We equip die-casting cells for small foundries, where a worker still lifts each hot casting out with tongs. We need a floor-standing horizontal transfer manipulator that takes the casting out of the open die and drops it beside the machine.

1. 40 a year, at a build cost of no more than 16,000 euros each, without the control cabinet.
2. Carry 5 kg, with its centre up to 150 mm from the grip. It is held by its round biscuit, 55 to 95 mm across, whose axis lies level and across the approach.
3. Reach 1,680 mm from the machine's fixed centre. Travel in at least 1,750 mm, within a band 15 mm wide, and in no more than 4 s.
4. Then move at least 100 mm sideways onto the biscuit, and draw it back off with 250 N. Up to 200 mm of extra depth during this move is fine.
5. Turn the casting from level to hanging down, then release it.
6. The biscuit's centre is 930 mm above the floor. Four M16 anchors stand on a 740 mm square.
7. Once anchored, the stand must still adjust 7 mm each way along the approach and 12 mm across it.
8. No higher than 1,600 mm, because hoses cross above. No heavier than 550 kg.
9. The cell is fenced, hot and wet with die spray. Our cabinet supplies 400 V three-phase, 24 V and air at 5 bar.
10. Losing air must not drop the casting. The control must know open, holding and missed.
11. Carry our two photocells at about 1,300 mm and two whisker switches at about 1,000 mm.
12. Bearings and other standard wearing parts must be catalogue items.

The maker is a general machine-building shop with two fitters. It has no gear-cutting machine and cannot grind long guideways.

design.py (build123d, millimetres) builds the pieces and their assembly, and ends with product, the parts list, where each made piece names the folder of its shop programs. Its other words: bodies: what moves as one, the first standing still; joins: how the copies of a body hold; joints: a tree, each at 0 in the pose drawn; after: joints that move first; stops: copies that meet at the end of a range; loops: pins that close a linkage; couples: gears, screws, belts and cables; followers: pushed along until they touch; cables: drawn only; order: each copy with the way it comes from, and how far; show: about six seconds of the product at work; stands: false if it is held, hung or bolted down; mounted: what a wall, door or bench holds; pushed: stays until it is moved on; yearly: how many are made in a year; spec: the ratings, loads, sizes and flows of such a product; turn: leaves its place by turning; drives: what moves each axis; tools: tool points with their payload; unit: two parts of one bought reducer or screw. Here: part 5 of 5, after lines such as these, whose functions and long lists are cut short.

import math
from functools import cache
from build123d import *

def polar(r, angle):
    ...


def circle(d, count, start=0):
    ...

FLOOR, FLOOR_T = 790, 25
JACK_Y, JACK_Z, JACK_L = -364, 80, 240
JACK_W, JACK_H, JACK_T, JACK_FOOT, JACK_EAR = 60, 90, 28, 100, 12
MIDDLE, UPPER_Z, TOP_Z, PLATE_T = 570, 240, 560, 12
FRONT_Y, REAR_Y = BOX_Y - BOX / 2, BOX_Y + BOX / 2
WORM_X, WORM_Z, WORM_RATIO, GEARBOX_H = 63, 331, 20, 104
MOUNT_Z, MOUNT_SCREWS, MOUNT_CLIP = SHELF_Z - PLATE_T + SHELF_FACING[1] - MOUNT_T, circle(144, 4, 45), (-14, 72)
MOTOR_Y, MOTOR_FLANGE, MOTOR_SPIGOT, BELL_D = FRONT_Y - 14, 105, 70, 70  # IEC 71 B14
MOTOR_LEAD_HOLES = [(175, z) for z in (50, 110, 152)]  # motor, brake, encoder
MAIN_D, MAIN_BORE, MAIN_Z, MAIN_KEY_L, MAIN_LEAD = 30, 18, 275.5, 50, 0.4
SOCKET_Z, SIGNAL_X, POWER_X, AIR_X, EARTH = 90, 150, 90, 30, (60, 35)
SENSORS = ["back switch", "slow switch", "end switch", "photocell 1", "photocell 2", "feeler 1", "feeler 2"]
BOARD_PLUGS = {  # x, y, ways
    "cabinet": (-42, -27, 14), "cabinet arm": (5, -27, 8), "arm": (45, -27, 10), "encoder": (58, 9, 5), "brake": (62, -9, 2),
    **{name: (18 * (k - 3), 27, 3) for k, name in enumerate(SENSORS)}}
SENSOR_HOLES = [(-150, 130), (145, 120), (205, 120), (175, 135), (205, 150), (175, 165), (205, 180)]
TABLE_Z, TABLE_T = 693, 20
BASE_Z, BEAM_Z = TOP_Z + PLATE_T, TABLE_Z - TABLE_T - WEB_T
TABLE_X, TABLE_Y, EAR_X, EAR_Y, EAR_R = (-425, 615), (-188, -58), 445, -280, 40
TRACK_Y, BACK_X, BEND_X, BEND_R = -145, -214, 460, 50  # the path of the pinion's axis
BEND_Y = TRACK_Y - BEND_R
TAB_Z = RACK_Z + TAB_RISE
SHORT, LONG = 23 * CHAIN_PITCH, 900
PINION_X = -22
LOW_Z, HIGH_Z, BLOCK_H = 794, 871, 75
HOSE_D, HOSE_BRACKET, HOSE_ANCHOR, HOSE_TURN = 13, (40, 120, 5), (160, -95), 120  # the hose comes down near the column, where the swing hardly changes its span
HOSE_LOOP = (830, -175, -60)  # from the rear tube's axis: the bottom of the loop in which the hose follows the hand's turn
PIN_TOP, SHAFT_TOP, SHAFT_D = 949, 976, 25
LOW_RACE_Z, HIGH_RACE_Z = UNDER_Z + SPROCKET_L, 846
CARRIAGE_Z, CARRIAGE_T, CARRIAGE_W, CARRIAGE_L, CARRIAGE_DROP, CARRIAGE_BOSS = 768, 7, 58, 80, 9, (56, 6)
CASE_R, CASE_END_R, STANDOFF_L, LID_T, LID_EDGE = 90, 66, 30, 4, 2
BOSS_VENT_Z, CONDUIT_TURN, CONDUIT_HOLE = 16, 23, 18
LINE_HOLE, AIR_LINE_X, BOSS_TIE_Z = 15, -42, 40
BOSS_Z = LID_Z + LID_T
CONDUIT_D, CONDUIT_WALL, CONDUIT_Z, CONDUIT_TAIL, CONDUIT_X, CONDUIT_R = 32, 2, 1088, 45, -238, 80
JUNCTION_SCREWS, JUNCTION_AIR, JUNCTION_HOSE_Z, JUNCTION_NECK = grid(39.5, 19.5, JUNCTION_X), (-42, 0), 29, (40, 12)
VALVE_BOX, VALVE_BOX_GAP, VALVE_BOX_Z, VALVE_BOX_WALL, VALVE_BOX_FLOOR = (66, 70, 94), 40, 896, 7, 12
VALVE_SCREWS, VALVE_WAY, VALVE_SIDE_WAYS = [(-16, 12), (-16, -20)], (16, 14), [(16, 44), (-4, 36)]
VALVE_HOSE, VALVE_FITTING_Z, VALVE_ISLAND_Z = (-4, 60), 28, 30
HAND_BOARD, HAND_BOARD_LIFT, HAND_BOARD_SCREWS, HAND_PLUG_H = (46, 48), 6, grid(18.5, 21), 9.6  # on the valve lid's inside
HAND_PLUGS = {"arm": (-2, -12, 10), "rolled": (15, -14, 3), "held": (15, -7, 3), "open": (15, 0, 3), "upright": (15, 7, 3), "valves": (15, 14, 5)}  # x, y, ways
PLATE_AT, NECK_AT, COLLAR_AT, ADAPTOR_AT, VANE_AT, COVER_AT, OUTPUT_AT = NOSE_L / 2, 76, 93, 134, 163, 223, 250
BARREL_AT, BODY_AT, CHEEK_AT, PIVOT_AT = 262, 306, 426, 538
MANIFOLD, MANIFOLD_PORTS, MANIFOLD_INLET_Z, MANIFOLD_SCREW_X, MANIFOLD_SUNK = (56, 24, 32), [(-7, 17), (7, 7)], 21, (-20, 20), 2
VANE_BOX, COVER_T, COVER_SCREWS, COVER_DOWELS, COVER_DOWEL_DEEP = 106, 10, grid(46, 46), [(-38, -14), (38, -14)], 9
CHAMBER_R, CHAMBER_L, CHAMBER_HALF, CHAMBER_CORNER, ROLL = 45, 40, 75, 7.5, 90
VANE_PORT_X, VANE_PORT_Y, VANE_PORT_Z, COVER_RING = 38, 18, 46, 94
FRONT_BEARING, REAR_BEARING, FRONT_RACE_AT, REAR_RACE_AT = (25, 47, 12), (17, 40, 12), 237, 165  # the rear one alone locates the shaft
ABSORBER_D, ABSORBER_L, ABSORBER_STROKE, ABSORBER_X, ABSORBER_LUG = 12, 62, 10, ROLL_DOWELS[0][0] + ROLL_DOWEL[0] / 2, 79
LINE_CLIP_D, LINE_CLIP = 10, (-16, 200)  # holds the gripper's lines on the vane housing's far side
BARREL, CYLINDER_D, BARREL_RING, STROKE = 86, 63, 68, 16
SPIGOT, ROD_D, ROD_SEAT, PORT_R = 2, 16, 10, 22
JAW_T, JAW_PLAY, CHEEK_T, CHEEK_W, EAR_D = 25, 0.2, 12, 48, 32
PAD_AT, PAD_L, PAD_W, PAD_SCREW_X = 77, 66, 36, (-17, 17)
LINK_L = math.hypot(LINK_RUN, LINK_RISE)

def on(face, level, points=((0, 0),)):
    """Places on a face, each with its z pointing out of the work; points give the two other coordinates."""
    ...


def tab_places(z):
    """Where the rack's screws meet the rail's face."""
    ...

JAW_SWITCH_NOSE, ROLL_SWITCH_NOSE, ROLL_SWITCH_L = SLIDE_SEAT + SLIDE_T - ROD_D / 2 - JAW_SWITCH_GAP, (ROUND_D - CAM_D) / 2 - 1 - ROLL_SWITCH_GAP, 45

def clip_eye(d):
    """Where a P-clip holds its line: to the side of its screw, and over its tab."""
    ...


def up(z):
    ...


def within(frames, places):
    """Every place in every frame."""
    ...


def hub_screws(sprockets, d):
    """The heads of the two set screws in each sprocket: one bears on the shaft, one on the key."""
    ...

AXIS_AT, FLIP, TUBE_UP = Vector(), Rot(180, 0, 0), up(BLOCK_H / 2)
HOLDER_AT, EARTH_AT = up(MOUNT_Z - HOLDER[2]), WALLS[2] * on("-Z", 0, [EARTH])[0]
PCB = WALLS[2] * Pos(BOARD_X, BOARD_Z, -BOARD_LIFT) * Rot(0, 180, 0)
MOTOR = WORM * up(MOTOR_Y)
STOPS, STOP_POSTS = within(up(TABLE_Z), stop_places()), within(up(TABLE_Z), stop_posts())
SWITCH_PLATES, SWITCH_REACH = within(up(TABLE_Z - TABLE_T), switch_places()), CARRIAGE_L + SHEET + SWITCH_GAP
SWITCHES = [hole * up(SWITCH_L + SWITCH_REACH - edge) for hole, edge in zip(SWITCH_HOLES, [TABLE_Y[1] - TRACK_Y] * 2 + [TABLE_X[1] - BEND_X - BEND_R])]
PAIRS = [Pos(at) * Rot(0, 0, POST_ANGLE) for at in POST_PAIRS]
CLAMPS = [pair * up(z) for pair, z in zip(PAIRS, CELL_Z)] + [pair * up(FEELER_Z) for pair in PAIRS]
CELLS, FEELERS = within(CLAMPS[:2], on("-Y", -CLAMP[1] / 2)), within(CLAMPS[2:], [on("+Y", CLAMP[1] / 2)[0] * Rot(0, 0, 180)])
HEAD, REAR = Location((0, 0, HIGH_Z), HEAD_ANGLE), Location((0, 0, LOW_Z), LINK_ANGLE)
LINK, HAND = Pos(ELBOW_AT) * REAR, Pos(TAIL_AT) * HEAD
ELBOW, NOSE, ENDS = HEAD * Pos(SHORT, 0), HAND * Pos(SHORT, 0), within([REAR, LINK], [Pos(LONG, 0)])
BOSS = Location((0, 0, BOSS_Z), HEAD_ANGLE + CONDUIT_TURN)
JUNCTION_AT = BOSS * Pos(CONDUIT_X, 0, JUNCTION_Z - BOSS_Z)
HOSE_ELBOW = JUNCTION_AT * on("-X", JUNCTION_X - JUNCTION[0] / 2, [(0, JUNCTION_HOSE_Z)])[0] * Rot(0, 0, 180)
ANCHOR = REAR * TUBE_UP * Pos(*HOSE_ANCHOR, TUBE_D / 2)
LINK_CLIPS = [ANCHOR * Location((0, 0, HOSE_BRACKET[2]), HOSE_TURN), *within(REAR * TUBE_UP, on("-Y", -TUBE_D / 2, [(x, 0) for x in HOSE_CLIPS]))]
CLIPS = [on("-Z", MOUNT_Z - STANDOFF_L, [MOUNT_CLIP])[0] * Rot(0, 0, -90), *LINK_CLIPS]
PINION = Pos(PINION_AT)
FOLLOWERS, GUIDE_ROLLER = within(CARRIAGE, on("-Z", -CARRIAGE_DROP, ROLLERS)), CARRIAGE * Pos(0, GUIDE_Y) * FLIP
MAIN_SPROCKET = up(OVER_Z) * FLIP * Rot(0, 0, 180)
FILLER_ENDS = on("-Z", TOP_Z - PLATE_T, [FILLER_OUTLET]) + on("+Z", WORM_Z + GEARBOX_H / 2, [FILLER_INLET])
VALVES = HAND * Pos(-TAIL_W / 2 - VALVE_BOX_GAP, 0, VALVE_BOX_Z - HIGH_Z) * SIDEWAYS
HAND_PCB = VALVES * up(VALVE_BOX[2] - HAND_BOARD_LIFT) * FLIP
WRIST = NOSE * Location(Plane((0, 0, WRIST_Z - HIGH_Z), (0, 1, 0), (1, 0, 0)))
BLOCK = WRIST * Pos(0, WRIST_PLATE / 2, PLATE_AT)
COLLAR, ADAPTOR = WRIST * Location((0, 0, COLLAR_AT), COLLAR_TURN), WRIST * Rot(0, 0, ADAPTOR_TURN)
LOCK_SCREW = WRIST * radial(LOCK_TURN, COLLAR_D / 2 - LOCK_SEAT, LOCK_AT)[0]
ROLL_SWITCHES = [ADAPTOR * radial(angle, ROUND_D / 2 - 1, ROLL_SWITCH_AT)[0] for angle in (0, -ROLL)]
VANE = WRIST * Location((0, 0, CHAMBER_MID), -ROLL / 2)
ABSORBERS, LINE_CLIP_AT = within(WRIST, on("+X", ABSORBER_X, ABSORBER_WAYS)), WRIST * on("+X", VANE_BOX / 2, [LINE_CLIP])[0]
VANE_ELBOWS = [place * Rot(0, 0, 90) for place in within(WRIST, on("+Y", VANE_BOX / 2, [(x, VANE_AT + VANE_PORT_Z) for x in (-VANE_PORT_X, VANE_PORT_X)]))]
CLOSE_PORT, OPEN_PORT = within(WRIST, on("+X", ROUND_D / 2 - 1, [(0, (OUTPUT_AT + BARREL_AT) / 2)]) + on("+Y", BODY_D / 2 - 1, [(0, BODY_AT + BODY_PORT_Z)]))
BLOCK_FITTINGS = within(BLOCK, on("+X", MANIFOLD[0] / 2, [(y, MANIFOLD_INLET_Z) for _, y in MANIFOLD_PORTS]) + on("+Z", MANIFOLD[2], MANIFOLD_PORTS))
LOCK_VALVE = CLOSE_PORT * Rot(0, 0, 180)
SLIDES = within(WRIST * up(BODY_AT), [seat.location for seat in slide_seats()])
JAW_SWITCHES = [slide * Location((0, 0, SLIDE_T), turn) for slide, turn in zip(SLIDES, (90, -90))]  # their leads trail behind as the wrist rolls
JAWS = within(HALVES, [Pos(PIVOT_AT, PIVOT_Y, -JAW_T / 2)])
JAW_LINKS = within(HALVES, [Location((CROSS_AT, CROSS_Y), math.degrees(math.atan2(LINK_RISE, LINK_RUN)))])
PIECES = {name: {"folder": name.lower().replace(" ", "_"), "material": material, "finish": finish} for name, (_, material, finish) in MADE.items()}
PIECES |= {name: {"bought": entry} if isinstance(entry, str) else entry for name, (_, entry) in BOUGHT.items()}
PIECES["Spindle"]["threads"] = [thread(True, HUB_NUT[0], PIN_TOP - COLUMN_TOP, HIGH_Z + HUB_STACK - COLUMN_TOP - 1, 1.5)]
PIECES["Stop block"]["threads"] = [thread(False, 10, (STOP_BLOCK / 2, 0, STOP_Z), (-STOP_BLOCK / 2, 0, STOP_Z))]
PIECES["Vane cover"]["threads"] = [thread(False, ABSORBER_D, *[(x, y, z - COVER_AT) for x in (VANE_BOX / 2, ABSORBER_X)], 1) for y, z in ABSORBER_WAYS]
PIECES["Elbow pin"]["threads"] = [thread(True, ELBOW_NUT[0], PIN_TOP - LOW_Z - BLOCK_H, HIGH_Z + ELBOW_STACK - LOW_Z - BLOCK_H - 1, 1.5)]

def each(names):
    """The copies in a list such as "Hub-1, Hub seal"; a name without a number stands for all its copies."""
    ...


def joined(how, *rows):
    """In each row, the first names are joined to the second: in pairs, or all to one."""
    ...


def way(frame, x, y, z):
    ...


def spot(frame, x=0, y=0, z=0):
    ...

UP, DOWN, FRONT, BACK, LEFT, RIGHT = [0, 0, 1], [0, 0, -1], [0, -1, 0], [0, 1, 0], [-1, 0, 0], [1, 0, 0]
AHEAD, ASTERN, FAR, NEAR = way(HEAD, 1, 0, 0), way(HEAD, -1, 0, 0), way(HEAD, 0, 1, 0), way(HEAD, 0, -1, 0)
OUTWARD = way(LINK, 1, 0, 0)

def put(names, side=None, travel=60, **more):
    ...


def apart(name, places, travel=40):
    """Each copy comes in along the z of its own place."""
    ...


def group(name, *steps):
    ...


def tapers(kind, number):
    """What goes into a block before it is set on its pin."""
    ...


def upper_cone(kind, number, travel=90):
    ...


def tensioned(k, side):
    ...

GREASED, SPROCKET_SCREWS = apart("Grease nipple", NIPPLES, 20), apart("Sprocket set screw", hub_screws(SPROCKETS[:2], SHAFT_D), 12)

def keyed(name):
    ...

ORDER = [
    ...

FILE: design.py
    group("upper box", put("Motor wall"), put("Side wall", RIGHT), put("Socket wall", BACK), put("Drive shelf", LEFT, 480), put("Hatch wall", LEFT),
          put("Lug-1, Lug-2", FRONT), put("Lug-3, Lug-4", BACK), put("Top plate", UP),
          put("Board standoff", FRONT), put("Junction board", path=[[0, -70, 0], [0, 0, -70], [-260, 0, 0]]), put("Board screw", FRONT), put("Power socket, Signal socket, Air inlet", BACK),
          put("Earth washer", FRONT, 30), put("Earth lug", FRONT, 30), put("Earth screw", FRONT, 30),
          put("Cable gland-1, Cable gland-2, Cable gland-3", BACK, 30), put(", ".join(f"Cable gland-{k}" for k in range(4, 11)), DOWN, 330),
          put("Gearbox seat", DOWN), put("Seat washer", DOWN), put("Seat screw", DOWN),  # drawn tight from below, once the main shaft stands in the spindle's bush
          put("Clip standoff", DOWN), put("Hose clip-1", DOWN), put("Hose clip screw-1", DOWN),
          put("Gearbox case, Gearbox worm, Gearbox wheel, Coupling, Motor housing, Motor rotor, Motor brake, Motor cowl, Motor encoder", path=[[0, 0, 5], [48, 0, 0], [0, -330, 0]]),
          put("Gearbox washer", DOWN), put("Gearbox screw", DOWN),
          put("Tube holder", DOWN), put("Holder screw", DOWN), put("Guide tube", UP, 330), put("Holder set screw", FRONT, 30),
          group("column", put("Column flange"), put("Column", UP)), put("@column", UP, 440), put("Column washer", UP), put("Column screw", UP),
          group("main shaft", put("Main shaft"), keyed("Wheel key")), put("@main shaft", UP, 720), put("Wheel set screw", LEFT, 30),
          put("Filler fitting-1", path=[[0, 0, -150], [-80, 0, 0]]), put("Filler fitting-2", path=[[0, 0, 10], [-270, 0, 0]]), put("Filler nipple", LEFT, 20),
          group("spindle", put("Spindle"), put("Main bush", UP)), put("Column shim", UP, 220), put("@spindle", UP, 220), put("Spindle screw", UP),
          put("Motor shield-1", RIGHT), put("Motor shield-2", LEFT), put("Shield screw", FRONT, 20)),
    put("@upper box", UP), put("Catch washer", UP), put("Catch screw", UP),
    *[put(f"{name}-{k}, {name}-{k + 1}", path=[[0, 0, 45], [0, out, 0]]) for name in ("Lug washer", "Lug screw", "Lug set screw") for k, out in ((1, -80), (3, 80))],
    group("motor cover", put("Motor cover"), put("Motor cover rim", BACK), put("Motor cover end", FRONT)), put("@motor cover", FRONT, 320), put("Motor cover screw", FRONT),
    put("Access cover", LEFT), put("Access screw", LEFT),
    group("bracket", put("Bracket base"), put("Bracket rib", UP), put("Bracket web", UP, 100), put("Bracket top", UP)),
    put("Bracket dowel", UP), put("@bracket", path=[[0, 0, 20], [0, -240, 0]]), put("Bracket washer", UP, 140), put("Bracket screw", UP, 140), put("Table dowel", UP),
    group("track", put("Table"), put("Rail", UP), put("Rail screw", DOWN), *apart("Switch plate", SWITCH_PLATES),
          *apart("Switch screw", within(SWITCH_PLATES, [up(0)] * 2)), *apart("End switch", SWITCHES), *apart("Switch nut", SWITCHES, 60)),
    put("@track", path=[[0, 0, 20], [0, -300, 0]]), put("Table screw", UP),
    *[step for k, rod_name in ((1, "Back stop rod"), (2, "End stop rod")) for step in (
        group(f"stop {k}", put(f"Stop block-{k}"), put(f"Stop pad-{k}", way(STOPS[k - 1], -1, 0, 0)), put(rod_name, way(STOPS[k - 1], 1, 0, 0)),
              *[put(name, way(STOPS[k - 1], 1, 0, 0), 100) for name in (f"Stop nut-{2 * k - 1}", f"Stop post-{k}", f"Stop nut-{2 * k}")]), put(f"@stop {k}", UP))],
    put("Stop screw", UP),

    group("rear link", put("Hub-1"), put("Rear tube", OUTWARD), put("End block-1", OUTWARD), put("Hose bracket", UP), *tapers("Hub", 1), GREASED[0],
          put("Hand pin-1", UP, 90), put("Pin washer-1", DOWN), put("Pin screw-1", DOWN), *apart("Hose clip", CLIPS)[1:], *apart("Hose clip screw", CLIPS)[1:]),
    put("@rear link", UP, 200), *upper_cone("Hub", 1, 180), put("Hub seal-3", UP, 130), put("Hub spacer", UP, 130),
    group("head", put("Hub-2"), put("Head tube", AHEAD), put("Elbow block", AHEAD), put("Head seat", UP), *tapers("Hub", 2), *tapers("Elbow", 1), *GREASED[1:3]),
    group("elbow pin", put("Elbow pin"), put("Elbow bush-1", DOWN), put("Elbow bush-2", UP)),
    group("elbow shaft", put("Elbow shaft"), keyed("Sprocket key-1"), put("Sprocket-1", DOWN), put("Elbow circlip-1", DOWN), *SPROCKET_SCREWS[:2], put("Elbow shim-1", UP, 190)),
    group("carriage", put("Carriage"), put("Carriage bearing outer, Carriage bearing inner", DOWN), *[put(f"Follower stud-{k}, Follower roller-{k}", DOWN) for k in (1, 2)], put("Follower nut", UP),
          put("Guide bearing outer, Guide bearing inner", DOWN), put("Guide bearing washer", DOWN), put("Guide bearing screw", DOWN), put("Switch dog", BACK), put("Dog screw", BACK)),
    group("front link", put("Elbow foot"), put("Inner tube", OUTWARD), put("Pinion block", OUTWARD), put("Outer tube", OUTWARD), put("End block-2", OUTWARD), put("Link seat", DOWN),
          put("@elbow pin", DOWN, 170), put("Hand pin-2", UP, 90), put("Pin washer-3", DOWN), put("Pin screw-3", DOWN),
          put("Ball bearing outer-1, Ball bearing inner-1", DOWN), put("Bearing spacer", UP), put("Ball bearing outer-2, Ball bearing inner-2", UP), put("Pinion shaft", UP, 170),
          put("Sprocket key-3", path=[[0, 4.5, 0], [0, 0, -100]]), put("Sprocket-3", DOWN, 110),
          put("@elbow shaft", DOWN, 200), *tensioned(2, DOWN), put("Link chain", in_place="wound"),
          put("Carriage spacer", DOWN, 90), put("@carriage", DOWN, 90), put("Pinion key", path=[[0, 4.5, 0], [0, 0, -70]]), put("Pinion", DOWN, 80), put("Shaft washer", DOWN), put("Pinion screw", DOWN)),
    put("@front link", path=[[0, 0, 18.5], [0, -10, 0], [0, 0, 260]]),  # its carriage comes down astride the rail, clear of the rear link's hub
    put("@head", UP, 130), *upper_cone("Hub", 2), *upper_cone("Elbow", 1), put("Hub nut, Elbow nut", UP), put("Rack chain", in_place="threaded"), *apart("Rack screw", tab_places(TAB_Z), 14),
    put("Case floor", UP), put("Case standoff", UP), put("Main shim", UP), put("Elbow shim-2", UP), keyed("Main key"), keyed("Sprocket key-2"),
    put("Main sprocket", UP), put("Sprocket-2", UP), *apart("Main set screw", hub_screws(MAIN_SPROCKET, MAIN_D), 12), *SPROCKET_SCREWS[2:], put("Elbow circlip-2", UP),
    *tensioned(1, UP), put("Head chain", in_place="wound"),
    group("conduit", put("Conduit boss"), put("Conduit", UP), put("Line bush-1", way(BOSS, -1, 0, 0), 20), put("Cable tie, Boss tie", in_place="tied")),
    group("case lid", put("Case lid"), put("Case skirt", DOWN), put("@conduit", UP), put("Boss screw", DOWN), put("Lid bush", DOWN)),
    put("@case lid", UP), put("Case screw", UP, 30), put("Conduit plug", way(BOSS, 1, 0, 0)),
    put("Junction box", UP), put("Junction set screw", way(BOSS, 1, 0, 0)), put("Hose elbow", way(BOSS, -1, 0, 0)), put("Junction fitting", DOWN), put("Junction lid", UP), put("Junction screw", UP),

    group("hand", put("Tail block"), put("Hand tube", AHEAD), put("Nose block", AHEAD), *tapers("Hand", 1), *tapers("Hand", 2), *GREASED[3:]),
    put("@hand", UP, 90), *upper_cone("Hand", 1), *upper_cone("Hand", 2), put("Pin washer-2, Pin washer-4", UP), put("Pin screw-2, Pin screw-4", UP), put("Bearing cap", UP), put("Cap screw", UP),
    group("valve box", put("Valve box"), put("Line bush-2", AHEAD, 20), put("Line bush-3, Line bush-4", FAR, 20)),
    put("Valve box standoff", ASTERN), put("@valve box", ASTERN), put("Valve box screw", ASTERN, 110), put("Valve island", ASTERN, 100), put("Valve screw", ASTERN, 100),
    put("Silencer-1", UP), put("Silencer-2", DOWN), put("Hose gland", FAR),
    group("valve lid", put("Valve lid"), put("Hand board standoff", ASTERN, 20), put("Hand board", AHEAD, 20), put("Hand board screw", AHEAD, 20)), put("@valve lid", ASTERN), put("Valve lid screw", ASTERN),
    put("Wrist dowel", AHEAD), put("Wrist plate", AHEAD), put("Wrist screw", AHEAD),
    group("neck", put("Neck"), put("Adaptor dowel", ASTERN)), put("@neck", AHEAD), put("Neck screw", AHEAD),
    put("Manifold", UP), put("Manifold screw", UP), *apart("Air fitting", BLOCK_FITTINGS), put("Collar", AHEAD),
    group("vane", put("Vane"), put("Vane seal", in_place="opened")),
    group("vane housing", put("Vane housing"), put("Cover O-ring", AHEAD), put("Shoe seal", AHEAD), put("Cover dowel", AHEAD)),
    group("piston", put("Piston"), put("Piston seal", in_place="opened"), put("Piston O-ring", AHEAD)),
    group("gripper body", put("Gripper body"), put("Rod seal", in_place="opened"),  # it is folded into its groove
          put("Rod bush", AHEAD), put("Grip rod", AHEAD, 180), put("@piston", ASTERN), put("Piston screw", ASTERN)),
    *[group(f"jaw {k}", put(f"Jaw-{k}"), put(f"Jaw bush-{k}", NEAR), put(f"Jaw pad-{k}", AHEAD, 100), put(f"Pad screw-{2 * k - 1}, Pad screw-{2 * k}", side)) for k, side in ((1, UP), (2, DOWN))],
    group("wrist", put("Vane shaft"), put("Roll dowel", ASTERN), put("Barrel O-ring-1", AHEAD), put("Barrel", AHEAD), put("Barrel screw", ASTERN),
          put("Wrist bearing outer, Wrist bearing inner", ASTERN, 100), put("Vane cover", ASTERN, 100), put("Vane key", way(VANE, 0, 1, 0), 20), put("@vane", ASTERN, 80),
          put("@vane housing", ASTERN, 80), put("Cover screw", AHEAD, 90), *[put(f"Shock absorber-{k}, Absorber plunger-{k}", FAR, 70) for k in (1, 2)], put("Absorber nut", FAR),
          put("Line clip", FAR), put("Line clip screw", FAR), put("Rear bearing outer, Rear bearing inner", ASTERN), put("Roll cam", ASTERN), put("Vane shaft screw", ASTERN),
          put("Adaptor", ASTERN), put("Adaptor screw", ASTERN, 100), *apart("Roll switch", ROLL_SWITCHES),
          put("Barrel O-ring-2", AHEAD), put("@gripper body", AHEAD), put("Body screw", AHEAD, 140), put("Crosshead", AHEAD), put("Crosshead screw", AHEAD),
          put("Cheek-1", NEAR), put("Cheek-2", FAR), put("Cheek washer", NEAR), put("Cheek screw", NEAR, 80),
          put("@jaw 1", UP), put("@jaw 2", DOWN), put("Jaw pivot", NEAR), put("Pivot circlip", FAR), put("Cheek nut washer", FAR), put("Cheek nut", FAR),
          put("Link pin", NEAR), put("Jaw link-1, Jaw link-4", NEAR), put("Jaw link-2, Jaw link-3", FAR),
          put("Link guard-1", NEAR), put("Link guard-2", FAR), put("Guard screw-1, Guard screw-2", NEAR), put("Guard screw-3, Guard screw-4", FAR),
          put("Flow control, Air elbow", UP), put("Lock valve", FAR), *[step for name in ("Switch slide", "Slide washer", "Slide screw", "Jaw switch") for step in apart(name, SLIDES, 50)]),
    put("@wrist", AHEAD), put("Lock screw", way(LOCK_SCREW, 0, 0, 1)), put("Collar screw", way(COLLAR, 0, -1, 0)),

    group("posts", put("Post shelf"), put("Post", UP), put("Post screw", DOWN), put("Post clamp-3, Post clamp-4", UP, 420), put("Post clamp-1, Post clamp-2", UP, 120), put("Post cap", UP),
          *apart("Clamp set screw", within(CLAMPS, on("+X", 0) + on("-X", 0)), 20), *apart("Photocell", CELLS, 20), *apart("Feeler switch", FEELERS, 20),
          *apart("Sensor screw", within(CELLS + FEELERS, [up(0)] * 2), 20)),
    put("@posts", BACK, 300), put("Post shelf washer", UP), put("Post shelf screw", UP),
]


# ---------------------------------------------------------------- leads and air lines

def lead(d, finish, radius, *legs):
    """A lead through corner points, each leg a body and its points; the corners are rounded."""
    corners = [(body, Vector(point)) for body, *points in legs for point in points]
    ways = [(b - a).normalized() for (_, a), (_, b) in zip(corners, corners[1:])]
    through = [(*corners[0], ways[0])]
    for (body, point), before, after in zip(corners[1:], ways, ways[1:]):
        reach = radius * math.tan(math.radians(before.get_angle(after)) / 2)
        through += [(body, point - before * reach, before), (body, point + after * reach, after)] if reach > 0.5 else [(body, point, before)]
    through.append((*corners[-1], ways[-1]))
    return {"d": d, "finish": finish, "through": [[body, [round(v, 2) for v in point], [round(v, 4) for v in heading]] for body, point, heading in through]}


def plugged(name, reach=50):
    """The last two corners of a lead that ends in a plug on the junction board."""
    x, y, _ = BOARD_PLUGS[name]
    return spot(PCB, x, y, reach), spot(PCB, x, y, 12)

def level(point, z):
    return [*point[:2], z]


def through_wall(hole, *ys):
    return [(hole[0], y, UPPER_Z + hole[1]) for y in ys]


def to_board(k):
    """A sensor's lead, down through its gland in the top plate."""
    at, (front, plug) = SENSOR_HOLES[k], plugged(SENSORS[k])
    return level(at, 595 + 6 * k), level(at, 512 - 4 * k), level(front, 512 - 4 * k), front, plug


def hand_point(x, y, z):
    return spot(HAND, x, y, z - HIGH_Z)


def curve(d, finish, *stations):
    return {"d": d, "finish": finish, "through": [[body, list(at), [round(v, 4) for v in Vector(heading).normalized()]] for body, at, heading in stations]}


def along_hand(hole, dx, dz):
    """A line of the bundle that leaves the valve box by this hole, and runs along the hand's far side."""
    return [("hand", spot(VALVES, hole[0] + dx, 22, hole[1] + dz), FAR), *[("hand", hand_point(x, 78 - dz, VALVE_BOX_Z + hole[0] + dx), AHEAD) for x in (-90, SHORT + 90)]]


def from_plug(name):
    x, y, _ = HAND_PLUGS[name]
    return "hand", spot(HAND_PCB, x, y, HAND_PLUG_H), AHEAD


def to_side_way(name, k):
    """A switch's lead, from its plug on the hand board to its place in the second bundle."""
    (x, z), (dx, dz) = VALVE_SIDE_WAYS[1], BUNDLE[k]
    return [from_plug(name), ("hand", spot(VALVES, x + dx + 9, 13, z + dz + 13), way(VALVES, -0.7, 0.4, -1)), *along_hand(VALVE_SIDE_WAYS[1], dx, dz)]


def over_the_roll(k, *loop):
    """A line from the clip on the vane housing, in a free loop to the gripper: the roll winds 110 of it over the top. Each station is a point and a heading."""
    (dx, dy), (side, rise) = circle(5.8, 4, 45)[k], clip_eye(LINE_CLIP_D)
    x, y, z = VANE_BOX / 2 + rise + dx, LINE_CLIP[0] + side + dy, LINE_CLIP[1]
    return [*[("hand", spot(WRIST, x, y, z + dz), AHEAD) for dz in (-15, 7)], ("hand", spot(WRIST, x + 26, y, z + 30 - 2 * dx), way(WRIST, 1, 0, 0.15)),
            *[("wrist", spot(WRIST, *at), way(WRIST, *heading)) for at, heading in loop]]


def into(roll_switch):
    return "hand", spot(roll_switch, z=ROLL_SWITCH_L - ROLL_SWITCH_NOSE), way(roll_switch, 0, 0, -1)


BUNDLE = circle(6, 3, 180)
PALE, RUBBER, COPPER, NYLON, AMBER = "#e6d9c3 plastic", "black rubber", "copper", "#d9d4c8 plastic", "#d9a070 plastic"
POWER_HOLE, BRAKE_HOLE, ENCODER_HOLE = MOTOR_LEAD_HOLES
SOCKETS_Z, COIL_X, COIL_R, COIL_Z = UPPER_Z + SOCKET_Z, 14, 36, FLOOR_T + JACK_H + 4
BESIDE, UNDER_SHELF = 3.2, MOUNT_Z - STANDOFF_L - clip_eye(HOSE_D)[1]  # the arm cable and the air line lie side by side
COIL = [("base", (COIL_X + x, JACK_Y + y, COIL_Z + 2.8 * k), (-y, x, 1.8)) for k in range(15) for x, y in [polar(COIL_R, 180 + 90 * k)]]
POWER = lead(7, PALE, 24, ("base", (COIL_X + 24, JACK_Y + 24, 205), (COIL_X + 20, JACK_Y + 34, 250), (POWER_HOLE[0], -300, 250), (POWER_HOLE[0], -262, 250), *through_wall(POWER_HOLE, -228, -150),
                           (POWER_HOLE[0], -100, SOCKETS_Z), (POWER_HOLE[0], 170, SOCKETS_Z), (-POWER_X, 170, SOCKETS_Z), (-POWER_X, REAR_Y, SOCKETS_Z)))
POWER["through"][:0] = curve(7, PALE, ("base", spot(MOTOR, 90, 47, -125), DOWN), ("base", (110, -345, 250), (-1, -0.2, 0)), ("base", (COIL_X + 16, JACK_Y + 14, 205), (0, 0, -1)),
                             ("base", (COIL_X + 4, JACK_Y + 24, COIL_Z + 22), (-0.6, 0.2, -1)), *COIL)["through"]

# Supplies, from the cabinet:
#   400 V 1.1 A from the inverter, behind its breaker and stop circuit: power socket, pale lead, motor. The earth goes to the motor and to the pedestal's own screw.
#   24 V 2 A: signal socket, junction board with its 2 A fuse and a service lamp. The board feeds the brake (0.8 A, switched in the cabinet; a zener lets it fall fast), the encoder,
#     three track switches, and by the arm cable the hand board under the valve lid.
#     That has a keyed plug for the valves' four coils (0.04 A each), and one for each of the two jaw switches and the two roll switches.
#   Air at 0.5 MPa, from the cabinet's dump valve, which the stop circuit vents: inlet, one nylon line through the guide tube to the junction box, pale hose, valves;
#     from there two lines to the vane and two to the cylinder. The valves exhaust into their box, which the silencers vent.
#     Without current the valves stay as they are; without air the lock valve on the cylinder keeps the jaws shut, until the opening line pilots it.
# The pale hose carries the arm cable and a 4 mm air tube, which are drawn at its ends only
# It hangs free from the elbow to the bracket on the rear link, and its lowest point stays above the rail over the whole travel.
CABLES = [
    POWER,
    curve(3, "#9bb52e plastic", ("base", (5 - POWER_X, REAR_Y, SOCKETS_Z - 1), FRONT), ("base", (-75, REAR_Y - 32, SOCKETS_Z - 8), (1, 0, -0.6)), ("base", spot(EARTH_AT, 0, -22, 3.3), DOWN)),
    lead(5, RUBBER, 16, ("base", *[spot(MOTOR, 97, WORM_Z - UPPER_Z - BRAKE_HOLE[1], z) for z in (-48, -40)], *through_wall(BRAKE_HOLE, -232, 130), level(plugged("brake", 110)[0], UPPER_Z + BRAKE_HOLE[1]), *plugged("brake", 110))),
    lead(5, RUBBER, 16, ("base", spot(MOTOR, 29, 0, -260), spot(MOTOR, ENCODER_HOLE[0] - WORM_X, 0, -260), *through_wall(ENCODER_HOLE, MOTOR_Y - 260, 110), *plugged("encoder", 75))),
    *[lead(6, RUBBER, 19, ("base", (dx - SIGNAL_X, REAR_Y, SOCKETS_Z), (dx - SIGNAL_X, 200, SOCKETS_Z), *plugged(name, 57))) for name, dx in (("cabinet", -BESIDE), ("cabinet arm", BESIDE))],
    lead(5, RUBBER, 19, ("base", *plugged("arm", 78)[::-1], level(plugged("arm", 78)[0], UNDER_SHELF), (BESIDE, 130, UNDER_SHELF), (BESIDE, 0, UNDER_SHELF), (BESIDE, 0, WORM_Z)),
         ("head", (BESIDE, 0, CONDUIT_Z), spot(BOSS, CONDUIT_X + 47, 0, CONDUIT_Z - BOSS_Z), spot(BOSS, CONDUIT_X, 0, CONDUIT_Z + 47 - BOSS_Z), spot(JUNCTION_AT, 0, 0, JUNCTION_HOSE_Z + 2.2), spot(HOSE_ELBOW, -2.2))),
    lead(6, AMBER, 19, ("base", (-AIR_X, REAR_Y - 10, SOCKETS_Z), (-AIR_X, 200, SOCKETS_Z), (-BESIDE, 120, UNDER_SHELF), (-BESIDE, 0, UNDER_SHELF), (-BESIDE, 0, WORM_Z)),
         ("head", (-BESIDE, 0, BOSS_Z + BOSS_VENT_Z), spot(BOSS, AIR_LINE_X, 0, BOSS_VENT_Z),
          *[spot(BOSS, x, 0, z - BOSS_Z) for x, z in ((AIR_LINE_X, 1067), (-180, 1067), (-214, 1084), (-243, 1113), (-259, 1160), (-259, 1275), (-280, 1298))], spot(JUNCTION_AT, *JUNCTION_AIR, -10))),
    lead(4, NYLON, 12, ("head", spot(JUNCTION_AT, *JUNCTION_AIR, 2), spot(JUNCTION_AT, *JUNCTION_AIR, JUNCTION_HOSE_Z - 2.5), spot(HOSE_ELBOW, 2.5))),
    curve(HOSE_D, PALE, ("head", spot(HOSE_ELBOW, 55, 0, 27), DOWN), ("head", (-338, 6, 1110), (-0.1, 0.08, -1)), ("head", (-352, 60, 950), (0.05, 0.6, -1)),
          ("rear link", (-265, 150, 876), (1, 0.1, -0.1)), ("rear link", spot(LINK_CLIPS[0], 0, *clip_eye(HOSE_D)), way(LINK_CLIPS[0], 1, 0, 0)),
          ("rear link", spot(ANCHOR, 30, 61, 13), OUTWARD), *[("rear link", spot(place, 0, *clip_eye(HOSE_D)), OUTWARD) for place in LINK_CLIPS[1:]],
          ("rear link", spot(REAR * TUBE_UP, *HOSE_LOOP), way(REAR, 0.5, -1, 0)), ("hand", spot(VALVES, VALVE_HOSE[0], 50, VALVE_HOSE[1]), NEAR)),
    lead(5, RUBBER, 15, ("hand", *[spot(VALVES, HAND_PLUGS["arm"][0], y, VALVE_HOSE[1]) for y in (50, -HAND_PLUGS["arm"][1])], from_plug("arm")[1])),
    lead(3, RUBBER, 10, ("hand", spot(VALVES, 3, -9.5, 66), spot(HAND_PCB, *HAND_PLUGS["valves"][:2], 22), from_plug("valves")[1])),
    lead(4, NYLON, 12, ("hand", *[spot(VALVES, x, y, z) for x, y, z in ((VALVE_HOSE[0] - 2.5, 50, VALVE_HOSE[1]), (VALVE_HOSE[0] - 2.5, 23, VALVE_HOSE[1]), (-16, 12, VALVE_HOSE[1]), (-16, 7, VALVE_HOSE[1]))])),
    *[lead(4, COPPER, 12, ("hand", spot(VALVES, 3, -9.5, port), spot(VALVES, z - VALVE_BOX_Z, -9.5, port), spot(VALVES, z - VALVE_BOX_Z, VALVE_WAY[1], 22), hand_point(-66, VALVE_WAY[1], z), hand_point(-66, 56, z),
                          hand_point(SHORT - 40, 56, z), hand_point(SHORT + 20, MANIFOLD[0] / 2 + out, z), level(spot(inlet, z=out), z), spot(inlet, z=out), spot(inlet, z=8)))
      for inlet, port, z, out in zip(BLOCK_FITTINGS, (44, 52), (909.5, 914.5), (42.5, 38))],
    *[lead(4, COPPER, 12, ("hand", spot(BLOCK, x, y, MANIFOLD[2] + 8), spot(BLOCK, x, y, MANIFOLD[2] + 30), spot(place, 34, 0, 12), spot(place, 10, 0, 12))) for (x, y), place in zip(MANIFOLD_PORTS, VANE_ELBOWS)],
    *[curve(4, NYLON, ("hand", spot(VALVES, 3, 2 + dx, VALVE_SIDE_WAYS[0][1] + dz), UP), *along_hand(VALVE_SIDE_WAYS[0], dx, dz), *loop, ("wrist", end, NEAR)) for (dx, dz), loop, end in (
        (BUNDLE[0], over_the_roll(3, ((150, -32, 228), (1, -0.1, 0.1)), ((178, -10, 246), (0, 1, 0.4)), ((130, 6, 256), (-1, -0.2, 0))), spot(LOCK_VALVE, 0, 0, 24)),
        (BUNDLE[1], over_the_roll(0, ((170, 0, 285), (0, 0.5, 1)), ((90, 56, 334), (-1, 0.2, 0))), spot(OPEN_PORT, 10, 0, 16)))],
    curve(3.5, RUBBER, from_plug("held"), *along_hand(VALVE_SIDE_WAYS[0], *BUNDLE[2]), *over_the_roll(1, ((162, 4, 300), (0, 0.4, 1)), ((90, 62, 360), (-1, 0.2, 0))), ("wrist", spot(JAW_SWITCHES[0], 18, 0, 22), NEAR)),
    curve(3.5, RUBBER, *to_side_way("open", 1), *over_the_roll(2, ((160, -22, 305), (0, -0.2, 1)), ((105, -46, 390), (-1, 0, 0.1))), ("wrist", spot(JAW_SWITCHES[1], 18, 0, 22), UP)),
    curve(3.5, RUBBER, *to_side_way("upright", 0), ("hand", spot(WRIST, 72, -62, 146), way(WRIST, -1, -0.5, 0.5)), into(ROLL_SWITCHES[1])),
    curve(3.5, RUBBER, *to_side_way("rolled", 2), ("hand", spot(WRIST, 96, -10, 140), way(WRIST, 0, 1, 0.4)), ("hand", spot(WRIST, 84, 46, 152), way(WRIST, -1, 0.5, 0)), into(ROLL_SWITCHES[0])),
    lead(4, NYLON, 12, ("wrist", spot(LOCK_VALVE, 10, 0, 18), spot(LOCK_VALVE, 44, 0, 18), spot(OPEN_PORT, 66, 0, 7.8), spot(OPEN_PORT, 10, 0, 7.8))),
    lead(4, NYLON, 15, ("base", spot(FILLER_ENDS[0], z=8), *[level(spot(end), 470) for end in FILLER_ENDS], spot(FILLER_ENDS[1], z=8))),
    *[lead(5, RUBBER, 15, ("base", spot(switch), spot(switch, z=23), level(spot(switch, z=23), 595 + 6 * k), *to_board(k))) for k, switch in enumerate(SWITCHES[:2])],
    lead(5, RUBBER, 15, ("base", spot(SWITCHES[2]), spot(SWITCHES[2], z=18), level(spot(SWITCHES[2], z=18), TABLE_Z), (TABLE_X[1] + 25, -30, BEAM_Z), (480, -30, BEAM_Z), *to_board(2))),
    *[lead(5, RUBBER, 15, ("base", spot(sensor, 0, -foot, 28), spot(sensor, 0, -foot - 22, 28), spot(pair, 57, side, sensor.position.Z - 70), spot(pair, 57, side, 595 + 6 * k), spot(pair, 0, -70, 595 + 6 * k), *to_board(k)))
      for k, (sensor, pair, foot, side) in enumerate(zip(CELLS + FEELERS, PAIRS * 2, (11, 11, 31, 31), (-3, -3, 3, 3)), len(SWITCHES))],
]


# ---------------------------------------------------------------- product

def hinge(name, parent, child, at, axis=UP, **more):
    return {"name": name, "type": "hinge", "on": parent, "moves": child, "at": at, "axis": axis, **more}


BACK_END, HOOK = BACK_X - PINION_X, BEND_X - PINION_X
VANE_WAYS = [(spot(port, z=-6), spot(WRIST, *polar(CHAMBER_R - 10, 90 + side * 66), VANE_AT + VANE_PORT_Z)) for port, side in zip(VANE_ELBOWS, (1, -1))]  # to behind the vane, at each end of the roll

product = {
    "name": "Pantograph transfer manipulator",
    "yearly": 40,
    "stands": False,
    "mounted": ["Floor plate-1"],  # on four M16 anchors, which belong to the floor
    "pieces": PIECES,
    "bodies": {
        "base": each("Floor plate"),
        "motor rotor": each("Motor rotor, Coupling, Gearbox worm"),
        "main shaft": each("Main shaft, Gearbox wheel, Wheel set screw, Wheel key, Main key, Main shim, Main sprocket, Main set screw"),
        "head": each("Hub-2, Hub cup-3, Hub cup-4, Hub seal-2, Head tube, Elbow block, Elbow cup, Elbow seal, Grease nipple-2, Grease nipple-3, Case floor, Case standoff, Case skirt, Case lid, Case screw, "
                     "Head chain, Head seat, Chain tensioner-1, Tensioner washer-1, Tensioner washer-2, Tensioner screw-1, Tensioner screw-2, "
                     "Lid bush, Line bush-1, Cable tie, Boss tie, Conduit boss, Boss screw, Conduit, Conduit plug, Junction box, Junction set screw, Junction lid, Junction screw, Hose elbow, Junction fitting"),
        "rear link": each("Hub-1, Hub cup-1, Hub cup-2, Hub seal-1, Hub seal-3, Grease nipple-1, Rear tube, Hose bracket, End block-1, "
                          "Hand pin-1, Hand cone-1, Hand cone-2, Hand sleeve-1, Pin washer-1, Pin washer-2, Pin screw-1, Pin screw-2") + each("Hose clip")[1:] + each("Hose clip screw")[1:],
        "front link": each("Elbow foot, Inner tube, Pinion block, Outer tube, End block-2, Elbow pin, Elbow bush, Elbow cone, Elbow sleeve, Elbow nut, Hand pin-2, Hand cone-3, Hand cone-4, Hand sleeve-2, "
                           "Link chain, Link seat, Chain tensioner-2, Tensioner washer-3, Tensioner washer-4, Tensioner screw-3, Tensioner screw-4, "
                           "Pin washer-3, Pin washer-4, Pin screw-3, Pin screw-4, Ball bearing outer"),
        "elbow shaft": each("Elbow shaft, Elbow shim, Elbow circlip, Sprocket-1, Sprocket-2, Sprocket key-1, Sprocket key-2, Sprocket set screw"),
        "pinion": each("Pinion shaft, Pinion, Pinion key, Sprocket-3, Sprocket key-3, Bearing spacer, Carriage spacer, Ball bearing inner, Carriage bearing inner, Shaft washer, Pinion screw"),
        "carriage": each("Carriage, Carriage bearing outer, Follower stud, Follower nut, Guide bearing inner, Guide bearing washer, Guide bearing screw, Switch dog, Dog screw"),
        **{f"roller {k + 1}": [copy] for k, copy in enumerate(each("Follower roller, Guide bearing outer"))},
        "hand": each("Tail block, Hand tube, Nose block, Hand cup, Hand seal, Grease nipple-4, Grease nipple-5, Bearing cap, Cap screw, Valve box standoff, Valve box, Valve box screw, Valve island, Valve screw, "
                     "Valve lid, Valve lid screw, Hand board, Hand board standoff, Hand board screw, Silencer, Line bush-2, Line bush-3, Line bush-4, Hose gland, Wrist plate, Wrist dowel, Wrist screw, Manifold, Manifold screw, Air fitting, "
                     "Neck, Neck screw, Collar, Collar screw, Lock screw, Adaptor, Adaptor dowel, Adaptor screw, Roll switch, "
                     "Vane housing, Flow control, Shoe seal, Cover O-ring, Cover dowel, Vane cover, Cover screw, Wrist bearing outer, Rear bearing outer, Shock absorber, Absorber nut, Line clip, Line clip screw"),
        **{f"plunger {k + 1}": [copy] for k, copy in enumerate(each("Absorber plunger"))},
        "wrist": each("Vane shaft, Wrist bearing inner, Rear bearing inner, Roll cam, Vane shaft screw, Roll dowel, Vane key, Vane, Vane seal, Barrel, Barrel O-ring, Barrel screw, Switch slide, Slide washer, Slide screw, "
                      "Gripper body, Rod seal, Rod bush, Body screw, Jaw switch, Lock valve, Air elbow, Cheek, Cheek screw, Cheek washer, Cheek nut washer, Cheek nut, Link guard, Guard screw, Jaw pivot, Pivot circlip"),
        "piston": each("Piston, Piston seal, Piston O-ring, Piston screw, Grip rod, Crosshead, Crosshead screw"),
        **{f"links {k}": each(f"Jaw link-{2 * k - 1}, Jaw link-{2 * k}, Link pin-{2 * k - 1}, Link pin-{2 * k}") for k in (1, 2)},
        **{f"jaw {k}": each(f"Jaw-{k}, Jaw bush-{k}, Jaw pad-{k}, Pad screw-{2 * k - 1}, Pad screw-{2 * k}") for k in (1, 2)},
    },
    "joins": [
        *joined("weld", ("Jack wall, Lower wall", "Foot flange"), ("Jack wall, Lower wall", "Middle flange"), ("Jack wall, Lower wall", "Lower wall, Jack wall"),
                ("Motor wall, Side wall, Socket wall, Hatch wall", "Top plate"), ("Motor wall, Side wall, Socket wall, Hatch wall", "Side wall, Socket wall, Hatch wall, Motor wall"),
                ("Side wall, Hatch wall", "Drive shelf"), ("Lug-1, Lug-2", "Motor wall"), ("Lug-3, Lug-4", "Socket wall"), ("Motor cover rim, Motor cover end", "Motor cover"),
                ("Column", "Column flange"), ("Bracket web, Bracket rib", "Bracket base"), ("Bracket web, Bracket rib", "Bracket top"), ("Bracket rib", "Bracket web"),
                ("Hub-1, End block-1, Hose bracket", "Rear tube"), ("Hub-2, Elbow block", "Head tube"), ("Elbow foot, Pinion block", "Inner tube"), ("Pinion block, End block-2", "Outer tube"),
                ("Tail block, Nose block", "Hand tube"), ("Head seat, Link seat", "Head tube, Inner tube"), ("Case skirt", "Case lid"), ("Conduit", "Conduit boss")),
        *joined("press", ("Main bush", "Spindle"), ("Elbow bush", "Elbow pin"), ("Elbow pin", "Elbow foot"), ("Bracket dowel", "Top plate"), ("Table dowel", "Bracket top"),
                ("Hub cup-1, Hub cup-2, Hub seal-1, Hub seal-3", "Hub-1"), ("Hub cup-3, Hub cup-4, Hub seal-2", "Hub-2"), ("Elbow cup, Elbow seal", "Elbow block"),
                ("Hand cup-1, Hand cup-2, Hand seal-1", "Tail block"), ("Hand cup-3, Hand cup-4, Hand seal-2", "Nose block"),
                ("Ball bearing outer", "Pinion block"), ("Rear bearing outer", "Vane housing"), ("Carriage bearing outer", "Carriage"),
                ("Wrist bearing inner, Roll dowel", "Vane shaft"), ("Hand board standoff", "Valve lid"), ("Wrist dowel", "Nose block"), ("Cover dowel", "Vane housing"), ("Adaptor dowel", "Neck"),
                ("Rod bush", "Gripper body"), ("Jaw bush", "Jaw"), ("Link pin", "Jaw link-1, Jaw link-1, Jaw link-3, Jaw link-3"), ("Link pin", "Jaw link-2, Jaw link-2, Jaw link-4, Jaw link-4"),
                ("Conduit plug", "Conduit"), ("Lid bush", "Case lid"), ("Line bush", "Conduit boss, Valve box, Valve box, Valve box")),
        *joined("tie", ("Cable tie, Boss tie", "Conduit, Conduit boss")),
        *joined("glue", ("Stop pad", "Stop block"), ("Post cap", "Post")),
        *joined("clamp", ("Neck", "Collar")),
        *joined("snap", ("Elbow circlip", "Elbow shaft"), ("Pivot circlip", "Jaw pivot")),
    ],
    # The pedestal is set by hand, 15 forward to 24 back and 8 to each side, and then bolted down. It is drawn bolted
    "joints": [
        {"name": "travel", "type": "turn-slide", "on": "base", "moves": "carriage", "at": [PINION_X, BEND_Y, CARRIAGE_Z], "axis": RIGHT, "about": DOWN,
         "range": {"slide": [BACK_END, HOOK], "turn": [0, 90]}, "after": {"travel.slide": HOOK, "travel.turn": 0}},
        hinge("pinion", "carriage", "pinion", spot(PINION, z=CARRIAGE_Z)),
        *[hinge(f"roller {k + 1}", "carriage", f"roller {k + 1}", spot(place, z=3)) for k, place in enumerate([*FOLLOWERS, GUIDE_ROLLER])],
        hinge("swing", "base", "head", spot(HEAD * TUBE_UP)),
        hinge("rear link", "base", "rear link", spot(REAR * TUBE_UP)),
        hinge("elbow", "head", "front link", spot(ELBOW * TUBE_UP)),
        hinge("hand", "front link", "hand", spot(NOSE * TUBE_UP)),
        hinge("elbow shaft", "front link", "elbow shaft", spot(ELBOW * TUBE_UP)),
        hinge("main shaft", "base", "main shaft", [0, 0, PIN_TOP]),
        hinge("motor rotor", "base", "motor rotor", spot(MOTOR), BACK),
        hinge("roll", "hand", "wrist", spot(WRIST, z=FRONT_RACE_AT), AHEAD, range=[0, ROLL]),  # it turns the casting from the hand's near side to below the jaws
        *[{"name": f"plunger {k + 1}", "type": "slide", "on": "hand", "moves": f"plunger {k + 1}", "at": spot(place), "axis": NEAR, "range": [-k * ABSORBER_STROKE, (1 - k) * ABSORBER_STROKE]}
          for k, place in enumerate(ABSORBERS)],
        {"name": "grip", "type": "slide", "on": "wrist", "moves": "piston", "at": spot(WRIST, z=BODY_AT), "axis": AHEAD, "range": [0, STROKE]},
        *[hinge(f"jaw {k + 1}", "wrist", f"jaw {k + 1}", spot(place, z=JAW_T / 2), NEAR) for k, place in enumerate(JAWS)],
        *[hinge(f"links {k + 1}", "piston", f"links {k + 1}", spot(place), NEAR) for k, place in enumerate(JAW_LINKS)],
    ],
    "loops": [
        {"between": ["rear link", "hand"], "at": spot(HAND * TUBE_UP), "axis": UP},
        {"between": ["front link", "pinion"], "at": spot(PINION, z=HIGH_RACE_Z), "axis": UP},
        *[{"between": [f"links {k + 1}", f"jaw {k + 1}"], "at": spot(place, LINK_L), "axis": NEAR} for k, place in enumerate(JAW_LINKS)],
    ],
    "followers": [
        {"joint": "pinion", "between": ["Pinion-1", "Rack chain-1"], "pushed": True},  # its teeth roll in the chain, on the straight and through the hook
        *[{"joint": f"plunger {k}", "between": [f"Absorber plunger-{k}", f"Roll dowel-{k}"], "toward": 1} for k in (1, 2)],
    ],
    # With equal sprockets the pinion turns with the main shaft whatever the links do. Here each shaft is counted from the body that carries it, without that body's swing
    "couples": [
        {"follows": "elbow shaft", "drive": "pinion", "between": ["Sprocket-1", "Sprocket-3"], "belt": "Link chain-1"},
        {"follows": "main shaft", "drive": "elbow shaft", "between": ["Main sprocket-1", "Sprocket-2"], "belt": "Head chain-1"},
        {"follows": "motor rotor", "drive": "main shaft", "ratio": WORM_RATIO, "between": ["Gearbox worm-1", "Gearbox wheel-1"], "unit": True},
    ],
    "stops": [
        {"joint": "travel.slide", "at": BACK_END, "between": ["Pinion-1", "Stop pad-1"]},
        {"joint": "travel.turn", "at": 90, "between": ["Pinion-1", "Stop pad-2"]},
        *[{"joint": "roll", "at": at, "between": [f"Roll dowel-{k}", f"Shock absorber-{k}"]} for k, at in ((1, 0), (2, ROLL))],
        {"joint": "grip", "at": 0, "between": ["Piston-1", "Vane shaft-1"]},
        {"joint": "grip", "at": STROKE, "between": ["Piston-1", "Gripper body-1"]},
    ],
    "drives": [  # the one motor drives the hook too, where the pinion rolls on by 211 degrees against the carriage
        {"joint": "travel.slide", "by": ["Motor housing-1", "Motor rotor-1"], "rated": 900, "peak": 1800, "speed": 270, "brake": True},
        {"joint": "roll", "by": ["Vane housing-1", "Vane-1"], "rated": 12, "peak": 14, "speed": 180},
        {"joint": "grip", "by": ["Barrel-1", "Piston-1"], "rated": 1400, "peak": 1550, "speed": 40},
    ],
    # The jaws hold a biscuit of 55 to 95 with 290 to 400 N each, and reach 1,680 from the column.
    "tools": [{"on": "Gripper body-1", "at": spot(WRIST, z=PIVOT_AT + PAD_AT), "payload_kg": 5}],
    "cables": CABLES,
    "order": ORDER,
    "show": [
        {"move": {"travel.slide": HOOK, "travel.turn": 0}, "seconds": 1.8},
        {"move": {"travel.slide": HOOK, "travel.turn": 90}, "seconds": 0.6},
        {"move": {"grip": STROKE}, "seconds": 0.4},
        {"move": {"travel.slide": HOOK, "travel.turn": 0}, "seconds": 0.6},
        {"move": {"travel.slide": BACK_END, "travel.turn": 0}, "seconds": 2.5},
        {"move": {"roll": ROLL}, "seconds": 0.5},
        {"move": {"grip": 0}, "seconds": 0.4},
        {"move": {"travel.slide": 0, "travel.turn": 0, "roll": 0}, "seconds": 0.8},
    ],
    "spec": {
        "grams": 420000,
        "volts": 400, "watts": 370,
        "flows": [{"of": "air", "bar": 5, "in": start, "out": end, "bore": 2} for start, end in (
            *[(spot(inlet, z=-1), spot(outlet, z=-1)) for inlet, outlet in zip(BLOCK_FITTINGS[:2], BLOCK_FITTINGS[2:])],
            (spot(CLOSE_PORT, z=-6), spot(WRIST, PORT_R, 0, BARREL_AT + 1)), (spot(OPEN_PORT, z=-6), spot(WRIST, 0, PORT_R, BODY_AT - 6)))]
        + [{"of": "air", "bar": 5, "in": start, "out": end, "open": {"roll": roll}, "bore": 2} for (start, end), roll in zip(VANE_WAYS, (ROLL, 0))],
        "loads": [{"on": "Gripper body-1", "newtons": 50, "way": DOWN, "at": spot(WRIST, z=PIVOT_AT + PAD_AT)}, {"in": "Barrel-1", "bar": 5}, {"in": "Vane housing-1", "bar": 5}],
    },
}
